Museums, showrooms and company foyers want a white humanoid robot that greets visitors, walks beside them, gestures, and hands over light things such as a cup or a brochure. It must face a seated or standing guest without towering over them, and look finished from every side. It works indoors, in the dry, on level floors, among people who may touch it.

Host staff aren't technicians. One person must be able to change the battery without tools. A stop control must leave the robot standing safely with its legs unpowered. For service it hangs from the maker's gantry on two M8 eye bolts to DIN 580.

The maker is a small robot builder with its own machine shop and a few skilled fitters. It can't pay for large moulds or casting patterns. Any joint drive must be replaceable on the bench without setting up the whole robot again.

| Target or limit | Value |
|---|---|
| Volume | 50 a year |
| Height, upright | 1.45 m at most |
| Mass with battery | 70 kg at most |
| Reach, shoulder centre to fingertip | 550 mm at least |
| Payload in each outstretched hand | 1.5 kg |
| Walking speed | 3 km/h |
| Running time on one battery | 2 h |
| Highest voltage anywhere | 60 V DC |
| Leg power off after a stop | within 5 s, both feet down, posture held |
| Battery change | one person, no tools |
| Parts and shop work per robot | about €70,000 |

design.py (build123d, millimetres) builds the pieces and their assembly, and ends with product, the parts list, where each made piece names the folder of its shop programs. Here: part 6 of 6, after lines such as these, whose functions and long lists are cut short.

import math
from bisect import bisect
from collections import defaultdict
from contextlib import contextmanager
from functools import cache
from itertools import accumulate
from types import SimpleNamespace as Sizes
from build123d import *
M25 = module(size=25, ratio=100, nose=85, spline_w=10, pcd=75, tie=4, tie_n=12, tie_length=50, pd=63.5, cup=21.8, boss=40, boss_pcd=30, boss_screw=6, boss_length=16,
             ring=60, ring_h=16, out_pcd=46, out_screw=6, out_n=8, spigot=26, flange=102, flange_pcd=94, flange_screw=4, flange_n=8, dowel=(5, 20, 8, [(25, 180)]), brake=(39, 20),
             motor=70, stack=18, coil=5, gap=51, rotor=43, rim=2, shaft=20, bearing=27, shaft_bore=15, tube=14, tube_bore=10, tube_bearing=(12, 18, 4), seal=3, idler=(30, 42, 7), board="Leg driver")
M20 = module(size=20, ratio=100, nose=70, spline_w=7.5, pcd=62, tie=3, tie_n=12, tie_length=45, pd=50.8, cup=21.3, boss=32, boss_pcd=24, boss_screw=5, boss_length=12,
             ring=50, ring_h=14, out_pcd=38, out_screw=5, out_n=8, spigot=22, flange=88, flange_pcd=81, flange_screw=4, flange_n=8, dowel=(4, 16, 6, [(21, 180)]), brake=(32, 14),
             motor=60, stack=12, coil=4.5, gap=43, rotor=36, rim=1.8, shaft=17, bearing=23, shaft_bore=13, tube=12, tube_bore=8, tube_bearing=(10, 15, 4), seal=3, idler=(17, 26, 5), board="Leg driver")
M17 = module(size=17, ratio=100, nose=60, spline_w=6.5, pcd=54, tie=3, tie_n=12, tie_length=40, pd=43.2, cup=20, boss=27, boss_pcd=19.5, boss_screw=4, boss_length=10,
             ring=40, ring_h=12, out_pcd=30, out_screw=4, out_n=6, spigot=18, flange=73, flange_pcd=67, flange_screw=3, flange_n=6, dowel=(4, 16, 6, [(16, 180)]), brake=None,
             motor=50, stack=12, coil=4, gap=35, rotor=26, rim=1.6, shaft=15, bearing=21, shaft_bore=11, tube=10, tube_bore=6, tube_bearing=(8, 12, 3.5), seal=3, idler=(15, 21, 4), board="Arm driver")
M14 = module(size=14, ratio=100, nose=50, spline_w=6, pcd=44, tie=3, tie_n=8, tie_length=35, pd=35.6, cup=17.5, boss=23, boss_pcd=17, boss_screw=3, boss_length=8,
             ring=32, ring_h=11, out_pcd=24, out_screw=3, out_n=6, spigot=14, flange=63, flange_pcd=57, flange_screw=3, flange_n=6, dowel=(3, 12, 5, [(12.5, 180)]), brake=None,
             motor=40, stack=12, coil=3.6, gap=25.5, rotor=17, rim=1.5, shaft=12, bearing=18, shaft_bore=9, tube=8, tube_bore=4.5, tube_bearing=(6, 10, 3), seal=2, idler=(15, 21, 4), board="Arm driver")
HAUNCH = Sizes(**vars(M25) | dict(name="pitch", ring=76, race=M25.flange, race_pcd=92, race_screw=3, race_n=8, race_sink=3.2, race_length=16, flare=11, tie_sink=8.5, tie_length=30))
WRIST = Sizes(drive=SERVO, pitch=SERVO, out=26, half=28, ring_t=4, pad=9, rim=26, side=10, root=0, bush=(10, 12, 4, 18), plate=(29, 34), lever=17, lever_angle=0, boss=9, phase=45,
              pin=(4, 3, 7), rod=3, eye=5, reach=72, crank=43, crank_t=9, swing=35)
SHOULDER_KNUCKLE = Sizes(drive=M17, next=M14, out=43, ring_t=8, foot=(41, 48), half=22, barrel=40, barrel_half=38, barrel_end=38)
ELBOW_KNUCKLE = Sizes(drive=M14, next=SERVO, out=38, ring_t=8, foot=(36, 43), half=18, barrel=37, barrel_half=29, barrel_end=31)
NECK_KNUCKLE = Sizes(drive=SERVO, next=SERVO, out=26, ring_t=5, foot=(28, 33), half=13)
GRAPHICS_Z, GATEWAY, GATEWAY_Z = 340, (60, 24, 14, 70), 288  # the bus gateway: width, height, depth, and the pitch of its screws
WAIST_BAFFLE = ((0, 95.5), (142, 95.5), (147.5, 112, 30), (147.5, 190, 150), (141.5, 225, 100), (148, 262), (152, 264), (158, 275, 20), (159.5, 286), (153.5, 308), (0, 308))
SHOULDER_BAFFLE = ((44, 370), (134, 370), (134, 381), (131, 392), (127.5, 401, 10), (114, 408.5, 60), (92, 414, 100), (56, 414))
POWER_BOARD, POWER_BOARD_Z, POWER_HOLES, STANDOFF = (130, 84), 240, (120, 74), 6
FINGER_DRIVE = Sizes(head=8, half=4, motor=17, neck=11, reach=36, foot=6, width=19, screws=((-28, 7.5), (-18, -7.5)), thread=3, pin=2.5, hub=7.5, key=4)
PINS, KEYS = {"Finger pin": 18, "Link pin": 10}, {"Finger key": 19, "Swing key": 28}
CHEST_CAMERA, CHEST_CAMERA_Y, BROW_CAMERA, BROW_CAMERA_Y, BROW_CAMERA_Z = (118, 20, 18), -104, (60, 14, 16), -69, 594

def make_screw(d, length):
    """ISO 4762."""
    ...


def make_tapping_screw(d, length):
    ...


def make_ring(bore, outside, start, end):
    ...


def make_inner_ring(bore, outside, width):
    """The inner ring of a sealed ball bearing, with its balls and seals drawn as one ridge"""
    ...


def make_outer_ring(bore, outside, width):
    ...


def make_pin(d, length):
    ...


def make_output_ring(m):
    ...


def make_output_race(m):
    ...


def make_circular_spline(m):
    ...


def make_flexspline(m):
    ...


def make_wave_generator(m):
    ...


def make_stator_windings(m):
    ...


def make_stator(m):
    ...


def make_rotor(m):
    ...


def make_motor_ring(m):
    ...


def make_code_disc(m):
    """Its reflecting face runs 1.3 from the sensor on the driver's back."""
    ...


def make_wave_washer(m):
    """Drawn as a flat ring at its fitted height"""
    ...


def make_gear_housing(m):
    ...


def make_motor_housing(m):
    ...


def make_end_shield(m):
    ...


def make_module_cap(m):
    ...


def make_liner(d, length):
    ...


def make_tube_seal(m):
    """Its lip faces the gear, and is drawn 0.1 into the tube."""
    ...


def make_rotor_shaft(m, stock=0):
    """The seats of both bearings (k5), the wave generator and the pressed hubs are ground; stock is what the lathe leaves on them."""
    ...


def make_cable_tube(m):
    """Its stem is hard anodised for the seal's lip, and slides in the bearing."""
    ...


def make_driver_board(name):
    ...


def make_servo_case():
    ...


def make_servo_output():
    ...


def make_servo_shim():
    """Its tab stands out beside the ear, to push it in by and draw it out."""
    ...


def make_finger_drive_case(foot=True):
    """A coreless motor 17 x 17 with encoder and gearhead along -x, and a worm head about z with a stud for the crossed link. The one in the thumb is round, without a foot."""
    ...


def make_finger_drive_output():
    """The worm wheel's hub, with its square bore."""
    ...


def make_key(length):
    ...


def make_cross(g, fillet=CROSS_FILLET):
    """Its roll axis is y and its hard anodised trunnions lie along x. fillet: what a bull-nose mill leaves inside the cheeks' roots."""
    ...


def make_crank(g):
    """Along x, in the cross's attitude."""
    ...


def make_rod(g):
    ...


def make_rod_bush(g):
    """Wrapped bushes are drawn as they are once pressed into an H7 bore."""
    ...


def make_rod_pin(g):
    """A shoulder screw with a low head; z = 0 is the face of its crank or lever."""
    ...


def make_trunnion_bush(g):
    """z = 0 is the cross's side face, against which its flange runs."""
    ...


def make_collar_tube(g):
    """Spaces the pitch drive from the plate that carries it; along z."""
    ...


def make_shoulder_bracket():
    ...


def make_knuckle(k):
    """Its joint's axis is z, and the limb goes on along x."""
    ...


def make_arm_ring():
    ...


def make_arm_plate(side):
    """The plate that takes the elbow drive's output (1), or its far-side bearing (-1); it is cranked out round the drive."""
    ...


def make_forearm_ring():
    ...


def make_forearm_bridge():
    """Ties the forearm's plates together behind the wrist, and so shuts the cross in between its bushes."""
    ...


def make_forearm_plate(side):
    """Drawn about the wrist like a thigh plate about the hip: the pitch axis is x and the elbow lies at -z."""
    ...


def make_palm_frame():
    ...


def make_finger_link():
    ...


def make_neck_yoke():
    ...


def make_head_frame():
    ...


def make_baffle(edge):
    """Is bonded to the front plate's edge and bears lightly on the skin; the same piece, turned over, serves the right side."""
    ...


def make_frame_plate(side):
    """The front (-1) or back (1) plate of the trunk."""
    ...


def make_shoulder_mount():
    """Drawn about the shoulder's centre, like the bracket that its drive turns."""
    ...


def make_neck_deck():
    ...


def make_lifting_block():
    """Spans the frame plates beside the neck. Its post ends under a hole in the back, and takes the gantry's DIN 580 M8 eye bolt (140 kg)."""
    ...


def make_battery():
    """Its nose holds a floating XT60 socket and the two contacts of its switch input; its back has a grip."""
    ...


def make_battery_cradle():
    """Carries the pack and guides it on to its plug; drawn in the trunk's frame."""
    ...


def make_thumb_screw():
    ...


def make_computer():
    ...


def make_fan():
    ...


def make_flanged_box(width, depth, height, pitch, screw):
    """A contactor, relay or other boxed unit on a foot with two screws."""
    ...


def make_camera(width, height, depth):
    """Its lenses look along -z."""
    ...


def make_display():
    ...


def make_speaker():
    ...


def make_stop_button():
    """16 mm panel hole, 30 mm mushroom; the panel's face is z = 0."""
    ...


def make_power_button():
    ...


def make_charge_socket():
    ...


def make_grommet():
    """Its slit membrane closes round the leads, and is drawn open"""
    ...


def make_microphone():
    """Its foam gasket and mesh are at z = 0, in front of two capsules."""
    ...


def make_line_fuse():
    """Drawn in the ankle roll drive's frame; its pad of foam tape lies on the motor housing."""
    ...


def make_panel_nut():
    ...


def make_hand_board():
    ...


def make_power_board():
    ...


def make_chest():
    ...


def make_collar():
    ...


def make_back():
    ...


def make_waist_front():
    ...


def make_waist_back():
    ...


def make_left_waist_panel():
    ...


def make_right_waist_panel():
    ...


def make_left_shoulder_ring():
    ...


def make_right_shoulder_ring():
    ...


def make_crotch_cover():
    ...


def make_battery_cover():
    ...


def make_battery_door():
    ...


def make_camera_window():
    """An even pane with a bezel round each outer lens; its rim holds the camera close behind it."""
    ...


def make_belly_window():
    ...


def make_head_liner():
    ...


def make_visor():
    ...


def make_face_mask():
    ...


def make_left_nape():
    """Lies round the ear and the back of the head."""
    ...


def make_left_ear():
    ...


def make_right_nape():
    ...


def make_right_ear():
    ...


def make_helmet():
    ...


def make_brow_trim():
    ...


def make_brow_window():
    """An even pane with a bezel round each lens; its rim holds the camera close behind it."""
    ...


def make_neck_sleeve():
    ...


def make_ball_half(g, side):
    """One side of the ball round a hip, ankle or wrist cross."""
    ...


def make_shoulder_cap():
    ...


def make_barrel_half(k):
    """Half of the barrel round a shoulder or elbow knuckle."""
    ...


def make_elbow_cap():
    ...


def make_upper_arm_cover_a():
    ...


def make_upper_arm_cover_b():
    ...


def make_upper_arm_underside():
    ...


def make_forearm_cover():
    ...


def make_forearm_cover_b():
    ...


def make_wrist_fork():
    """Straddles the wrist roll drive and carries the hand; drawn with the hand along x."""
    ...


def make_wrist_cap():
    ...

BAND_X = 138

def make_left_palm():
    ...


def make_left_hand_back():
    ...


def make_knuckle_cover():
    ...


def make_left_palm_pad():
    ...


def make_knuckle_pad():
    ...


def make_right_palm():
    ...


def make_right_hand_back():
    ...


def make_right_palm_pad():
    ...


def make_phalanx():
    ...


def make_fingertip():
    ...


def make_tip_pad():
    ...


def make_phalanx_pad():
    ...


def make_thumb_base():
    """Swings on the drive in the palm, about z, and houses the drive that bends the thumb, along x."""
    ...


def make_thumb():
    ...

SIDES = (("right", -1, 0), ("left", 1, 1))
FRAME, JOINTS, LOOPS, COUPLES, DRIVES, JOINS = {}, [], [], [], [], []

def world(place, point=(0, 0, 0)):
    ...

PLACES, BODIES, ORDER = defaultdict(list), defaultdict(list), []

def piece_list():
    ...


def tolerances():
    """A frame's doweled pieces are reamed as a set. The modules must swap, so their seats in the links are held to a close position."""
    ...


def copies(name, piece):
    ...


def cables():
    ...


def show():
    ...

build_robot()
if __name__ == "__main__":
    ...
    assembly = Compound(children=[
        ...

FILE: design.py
        *copies("Contactor", make_flanged_box(40, 30, 44, 52, 4)),  # Contactor
        *copies("Screw M4x10", make_screw(4, 10)),  # Screw M4x10
        *copies("Back plate", make_frame_plate(1)),  # Back plate
        *copies("Spacer", make_ring(3.2, 6, 0, STANDOFF)),  # Spacer
        *copies("Power board", make_power_board()),  # Power board
        *copies("Screw M3x12", make_screw(3, 12)),  # Screw M3x12
        *copies("Converter", make_flanged_box(61, 38, 16, 72, 3)),  # Converter
        *copies("Safety relay", make_flanged_box(64, 34, 22, 74, 3)),  # Safety relay
        *copies("Shunt regulator", make_flanged_box(64, 36, 22, 74, 3)),  # Shunt regulator
        *copies("Dowel 6x16", make_pin(6, 16)),  # Dowel 6x16
        *copies("Screw M5x18", make_screw(5, 18)),  # Screw M5x18
        *copies("Shoulder mount", make_shoulder_mount()),  # Shoulder mount
        *copies("Motor housing 17", make_motor_housing(M17)),  # Motor housing 17
        *copies("Bearing 15x21x4 inner ring", make_inner_ring(15, 21, 4)),  # Bearing 15x21x4 inner ring
        *copies("Bearing 15x21x4 outer ring", make_outer_ring(15, 21, 4)),  # Bearing 15x21x4 outer ring
        *copies("Stator 17", make_stator(M17)),  # Stator 17
        *copies("Windings 17", make_stator_windings(M17)),  # Windings 17
        *copies("Rotor shaft 17", make_rotor_shaft(M17)),  # Rotor shaft 17
        *copies("Rotor 17", make_rotor(M17)),  # Rotor 17
        *copies("Wave washer 17", make_wave_washer(M17)),  # Wave washer 17
        *copies("End shield 17", make_end_shield(M17)),  # End shield 17
        *copies("Motor encoder ring 17", make_motor_ring(M17)),  # Motor encoder ring 17
        *copies("Wave generator 17", make_wave_generator(M17)),  # Wave generator 17

        *copies("Circular spline 17", make_circular_spline(M17)),  # Circular spline 17
        *copies("Gear housing 17", make_gear_housing(M17)),  # Gear housing 17
        *copies("Output ring 17", make_output_ring(M17)),  # Output ring 17
        *copies("Output race 17", make_output_race(M17)),  # Output race 17
        *copies("Flexspline 17", make_flexspline(M17)),  # Flexspline 17
        *copies("Cable tube 17", make_cable_tube(M17)),  # Cable tube 17
        *copies("Screw M3x40", make_screw(3, 40)),  # Screw M3x40
        *copies("Joint encoder ring 17", make_code_disc(M17)),  # Joint encoder ring 17
        *copies("Arm driver", make_driver_board("Arm driver")),  # Arm driver
        *copies("Module cap 17", make_module_cap(M17)),  # Module cap 17
        *copies("Cable bush 12x4", make_liner(12, 4)),  # Cable bush 12x4
        *copies("Screw M3x20", make_screw(3, 20)),  # Screw M3x20
        *copies("Screw M5x16", make_screw(5, 16)),  # Screw M5x16
        *copies("Lifting block", make_lifting_block()),  # Lifting block
        *copies("Neck deck", make_neck_deck()),  # Neck deck
        *copies("Servo case", make_servo_case()),  # Servo case
        *copies("Servo output", make_servo_output()),  # Servo output
        *copies("Screw M3x16", make_screw(3, 16)),  # Screw M3x16
        *copies("Front plate", make_frame_plate(-1)),  # Front plate
        *copies("Bus gateway", make_flanged_box(*GATEWAY, 3)),  # Bus gateway
        *copies("Grommet", make_grommet()),  # Grommet
        *copies("Waist baffle", make_baffle(WAIST_BAFFLE)),  # Waist baffle
        *copies("Shoulder baffle", make_baffle(SHOULDER_BAFFLE)),  # Shoulder baffle
        *copies("Inertial unit", make_flanged_box(30, 24, 16, 40, 3)),  # Inertial unit
        *copies("Screw M3x10", make_screw(3, 10)),  # Screw M3x10
        *copies("Fan", make_fan()),  # Fan
        *copies("Computer", make_computer()),  # Computer
        *copies("Graphics module", make_flanged_box(80, 40, 20, 92, 4)),  # Graphics module
        *copies("Waist front", make_waist_front()),  # Waist front
        *copies("Speaker", make_speaker()),  # Speaker
        *copies("Crotch cover", make_crotch_cover()),  # Crotch cover
        *copies("Waist back", make_waist_back()),  # Waist back
        *copies("Chest", make_chest()),  # Chest
        *copies("Collar", make_collar()),  # Collar
        *copies("Camera window", make_camera_window()),  # Camera window
        *copies("Camera bar", make_camera(*CHEST_CAMERA)),  # Camera bar
        *copies("Belly window", make_belly_window()),  # Belly window
        *copies("Belly camera", make_camera(72, 18, 20)),  # Belly camera
        *copies("Tapping screw 2.9x19", make_tapping_screw(2.9, 19)),  # Tapping screw 2.9x19
        *copies("Back", make_back()),  # Back
        *copies("Right waist panel", make_right_waist_panel()),  # Right waist panel
        *copies("Right shoulder ring", make_right_shoulder_ring()),  # Right shoulder ring
        *copies("Left waist panel", make_left_waist_panel()),  # Left waist panel
        *copies("Left shoulder ring", make_left_shoulder_ring()),  # Left shoulder ring
        *copies("Battery cradle", make_battery_cradle()),  # Battery cradle
        *copies("Threaded insert", make_ring(4, 5.6, -8, 0)),  # Threaded insert
        *copies("Battery cover", make_battery_cover()),  # Battery cover
        *copies("Stop button", make_stop_button()),  # Stop button
        *copies("Panel nut", make_panel_nut()),  # Panel nut
        *copies("Power button", make_power_button()),  # Power button
        *copies("Reset button", make_power_button()),  # Reset button
        *copies("Charge socket", make_charge_socket()),  # Charge socket
        *copies("Battery", make_battery()),  # Battery
        *copies("Battery door", make_battery_door()),  # Battery door
        *copies("Thumb screw", make_thumb_screw()),  # Thumb screw
        *copies("Shoulder bracket", make_shoulder_bracket()),  # Shoulder bracket
        *copies("Arm ring", make_arm_ring()),  # Arm ring
        *copies("Motor housing 14", make_motor_housing(M14)),  # Motor housing 14
        *copies("Bearing 12x18x4 inner ring", make_inner_ring(12, 18, 4)),  # Bearing 12x18x4 inner ring
        *copies("Bearing 12x18x4 outer ring", make_outer_ring(12, 18, 4)),  # Bearing 12x18x4 outer ring
        *copies("Stator 14", make_stator(M14)),  # Stator 14
        *copies("Windings 14", make_stator_windings(M14)),  # Windings 14
        *copies("Rotor shaft 14", make_rotor_shaft(M14)),  # Rotor shaft 14
        *copies("Rotor 14", make_rotor(M14)),  # Rotor 14
        *copies("Wave washer 14", make_wave_washer(M14)),  # Wave washer 14
        *copies("End shield 14", make_end_shield(M14)),  # End shield 14
        *copies("Motor encoder ring 14", make_motor_ring(M14)),  # Motor encoder ring 14
        *copies("Wave generator 14", make_wave_generator(M14)),  # Wave generator 14
        *copies("Circular spline 14", make_circular_spline(M14)),  # Circular spline 14
        *copies("Gear housing 14", make_gear_housing(M14)),  # Gear housing 14
        *copies("Output ring 14", make_output_ring(M14)),  # Output ring 14
        *copies("Output race 14", make_output_race(M14)),  # Output race 14
        *copies("Flexspline 14", make_flexspline(M14)),  # Flexspline 14
        *copies("Cable tube 14", make_cable_tube(M14)),  # Cable tube 14
        *copies("Screw M3x35", make_screw(3, 35)),  # Screw M3x35
        *copies("Joint encoder ring 14", make_code_disc(M14)),  # Joint encoder ring 14
        *copies("Module cap 14", make_module_cap(M14)),  # Module cap 14
        *copies("Cable bush 10x4", make_liner(10, 4)),  # Cable bush 10x4
        *copies("Arm plate A", make_arm_plate(1)),  # Arm plate A
        *copies("Dowel 4x12", make_pin(4, 12)),  # Dowel 4x12
        *copies("Forearm ring", make_forearm_ring()),  # Forearm ring
        *copies("Forearm bridge", make_forearm_bridge()),  # Forearm bridge
        *copies("Forearm plate A", make_forearm_plate(1)),  # Forearm plate A
        *copies("Forearm collar", make_collar_tube(WRIST)),  # Forearm collar
        *copies("Wrist crank", make_crank(WRIST)),  # Wrist crank
        *copies("Dowel 2x10", make_pin(2, 10)),  # Dowel 2x10
        *copies("Palm frame", make_palm_frame()),  # Palm frame
        *copies("Finger drive case", make_finger_drive_case()),  # Finger drive case
        *copies("Finger drive output", make_finger_drive_output()),  # Finger drive output
        *copies("Screw M2x8", make_screw(2, 8)),  # Screw M2x8
        *copies("Thumb drive case", make_finger_drive_case(foot=False)),  # Thumb drive case
        *copies("Thumb drive output", make_finger_drive_output()),  # Thumb drive output
        *copies("Screw M2x6", make_screw(2, 6)),  # Screw M2x6
        *copies("Screw M2x16", make_screw(2, 16)),  # Screw M2x16
        *copies("Hand controller", make_hand_board()),  # Hand controller
        *copies("Thumb base", make_thumb_base()),  # Thumb base
        *copies("Thumb", make_thumb()),  # Thumb
        *copies("Finger key", make_key(KEYS["Finger key"])),  # Finger key
        *copies("Fingertip pad", make_tip_pad()),  # Fingertip pad
        *copies("Swing key", make_key(KEYS["Swing key"])),  # Swing key
        *copies("Right palm", make_right_palm()),  # Right palm
        *copies("Right hand back", make_right_hand_back()),  # Right hand back
        *copies("Tapping screw 2.2x13", make_tapping_screw(2.2, 13)),  # Tapping screw 2.2x13
        *copies("Right palm pad", make_right_palm_pad()),  # Right palm pad
        *copies("Knuckle cover", make_knuckle_cover()),  # Knuckle cover
        *copies("Knuckle pad", make_knuckle_pad()),  # Knuckle pad
        *copies("Finger link", make_finger_link()),  # Finger link
        *copies("Phalanx", make_phalanx()),  # Phalanx
        *copies("Fingertip", make_fingertip()),  # Fingertip
        *copies("Finger pin", make_pin(FINGER_DRIVE.pin, PINS["Finger pin"])),  # Finger pin
        *copies("Link pin", make_pin(FINGER_DRIVE.pin, PINS["Link pin"])),  # Link pin
        *copies("Phalanx pad", make_phalanx_pad()),  # Phalanx pad
        *copies("Wrist fork", make_wrist_fork()),  # Wrist fork
        *copies("Wrist cross", make_cross(WRIST)),  # Wrist cross
        *copies("Cable bush 7x8", make_liner(7, 8)),  # Cable bush 7x8
        *copies("Wrist cap", make_wrist_cap()),  # Wrist cap
        *copies("Wrist ball A", make_ball_half(WRIST, 1)),  # Wrist ball A
        *copies("Wrist ball B", make_ball_half(WRIST, -1)),  # Wrist ball B
        *copies("Wrist trunnion bush", make_trunnion_bush(WRIST)),  # Wrist trunnion bush
        *copies("Forearm plate B", make_forearm_plate(-1)),  # Forearm plate B
        *copies("Wrist rod", make_rod(WRIST)),  # Wrist rod
        *copies("Wrist rod bush", make_rod_bush(WRIST)),  # Wrist rod bush
        *copies("Wrist rod pin", make_rod_pin(WRIST)),  # Wrist rod pin
        *copies("Forearm cover", make_forearm_cover()),  # Forearm cover
        *copies("Forearm cover B", make_forearm_cover_b()),  # Forearm cover B
        *copies("Elbow knuckle", make_knuckle(ELBOW_KNUCKLE)),  # Elbow knuckle
        *copies("Elbow barrel", make_barrel_half(ELBOW_KNUCKLE)),  # Elbow barrel
        *copies("Dowel 3x12", make_pin(3, 12)),  # Dowel 3x12
        *copies("Arm plate B", make_arm_plate(-1)),  # Arm plate B
        *copies("Upper arm underside", make_upper_arm_underside()),  # Upper arm underside
        *copies("Upper arm cover A", make_upper_arm_cover_a()),  # Upper arm cover A
        *copies("Elbow cap", make_elbow_cap()),  # Elbow cap
        *copies("Upper arm cover B", make_upper_arm_cover_b()),  # Upper arm cover B
        *copies("Shoulder knuckle", make_knuckle(SHOULDER_KNUCKLE)),  # Shoulder knuckle
        *copies("Shoulder barrel", make_barrel_half(SHOULDER_KNUCKLE)),  # Shoulder barrel
        *copies("Screw M4x8", make_screw(4, 8)),  # Screw M4x8
        *copies("Shoulder cap", make_shoulder_cap()),  # Shoulder cap
        *copies("Left palm", make_left_palm()),  # Left palm
        *copies("Left hand back", make_left_hand_back()),  # Left hand back
        *copies("Left palm pad", make_left_palm_pad()),  # Left palm pad
        *copies("Neck yoke", make_neck_yoke()),  # Neck yoke
        *copies("Neck sleeve", make_neck_sleeve()),  # Neck sleeve
        *copies("Head frame", make_head_frame()),  # Head frame
        *copies("Neck knuckle", make_knuckle(NECK_KNUCKLE)),  # Neck knuckle
        *copies("Head liner", make_head_liner()),  # Head liner
        *copies("Visor", make_visor()),  # Visor
        *copies("Display", make_display()),  # Display
        *copies("Screw M3x6", make_screw(3, 6)),  # Screw M3x6
        *copies("Face mask", make_face_mask()),  # Face mask
        *copies("Left nape", make_left_nape()),  # Left nape
        *copies("Left ear", make_left_ear()),  # Left ear
        *copies("Right nape", make_right_nape()),  # Right nape
        *copies("Right ear", make_right_ear()),  # Right ear
        *copies("Helmet", make_helmet()),  # Helmet
        *copies("Brow trim", make_brow_trim()),  # Brow trim
        *copies("Brow window", make_brow_window()),  # Brow window
        *copies("Brow camera", make_camera(*BROW_CAMERA)),  # Brow camera
        *copies("Microphone", make_microphone()),  # Microphone
        *copies("Gear housing pitch", make_gear_housing(HAUNCH)),  # Gear housing pitch
        *copies("Output ring pitch", make_output_ring(HAUNCH)),  # Output ring pitch
        *copies("Output race pitch", make_output_race(HAUNCH)),  # Output race pitch
        *copies("Tube seal 25", make_tube_seal(M25)),  # Tube seal 25
        *copies("Tube seal 20", make_tube_seal(M20)),  # Tube seal 20
        *copies("Tube seal 17", make_tube_seal(M17)),  # Tube seal 17
        *copies("Tube seal 14", make_tube_seal(M14)),  # Tube seal 14
        *copies("Bearing 10x15x4 inner ring", make_inner_ring(*M20.tube_bearing)),  # Bearing 10x15x4 inner ring
        *copies("Bearing 10x15x4 outer ring", make_outer_ring(*M20.tube_bearing)),  # Bearing 10x15x4 outer ring
        *copies("Bearing 8x12x3.5 inner ring", make_inner_ring(*M17.tube_bearing)),  # Bearing 8x12x3.5 inner ring
        *copies("Bearing 8x12x3.5 outer ring", make_outer_ring(*M17.tube_bearing)),  # Bearing 8x12x3.5 outer ring
        *copies("Bearing 6x10x3 inner ring", make_inner_ring(*M14.tube_bearing)),  # Bearing 6x10x3 inner ring
        *copies("Bearing 6x10x3 outer ring", make_outer_ring(*M14.tube_bearing)),  # Bearing 6x10x3 outer ring
        *copies("Line fuse", make_line_fuse()),  # Line fuse
        *copies("Servo shim", make_servo_shim()),  # Servo shim
        *copies("Screw M4x30", make_screw(4, 30)),  # Screw M4x30
        *copies("Screw M4x40", make_screw(4, 40)),  # Screw M4x40
        *copies("Cable bush 12x10", make_liner(12, 10)),  # Cable bush 12x10
        *copies("Dowel 2x16", make_pin(2, 16)),  # Dowel 2x16
        *copies("Dowel 4x10", make_pin(4, 10)),  # Dowel 4x10
        *copies("Dowel 5x10", make_pin(5, 10)),  # Dowel 5x10
        *copies("Dowel 4x8", make_pin(4, 8)),  # Dowel 4x8
    ])

    product = {
        "name": "Walker X humanoid service robot",
        "yearly": 50,
        "pieces": piece_list(),
        "bodies": dict(BODIES),
        "joins": JOINS,
        "joints": JOINTS,
        "loops": LOOPS,
        "couples": COUPLES,
        "drives": DRIVES,
        "tools": [{"on": f"{s.capitalize()} palm-1", "at": world(FRAME[f"{s} hand"], (BAND_X, -30 * k, 0)), "payload_kg": 1.5} for s, k, _ in SIDES],
        "balances": True,
        "tolerances": tolerances(),
        "cables": cables(),
        "order": ORDER,
        "show": show(),
        "spec": {"grams": 63000, "volts": 48, "watts": 240, "run_hours": 2},
    }
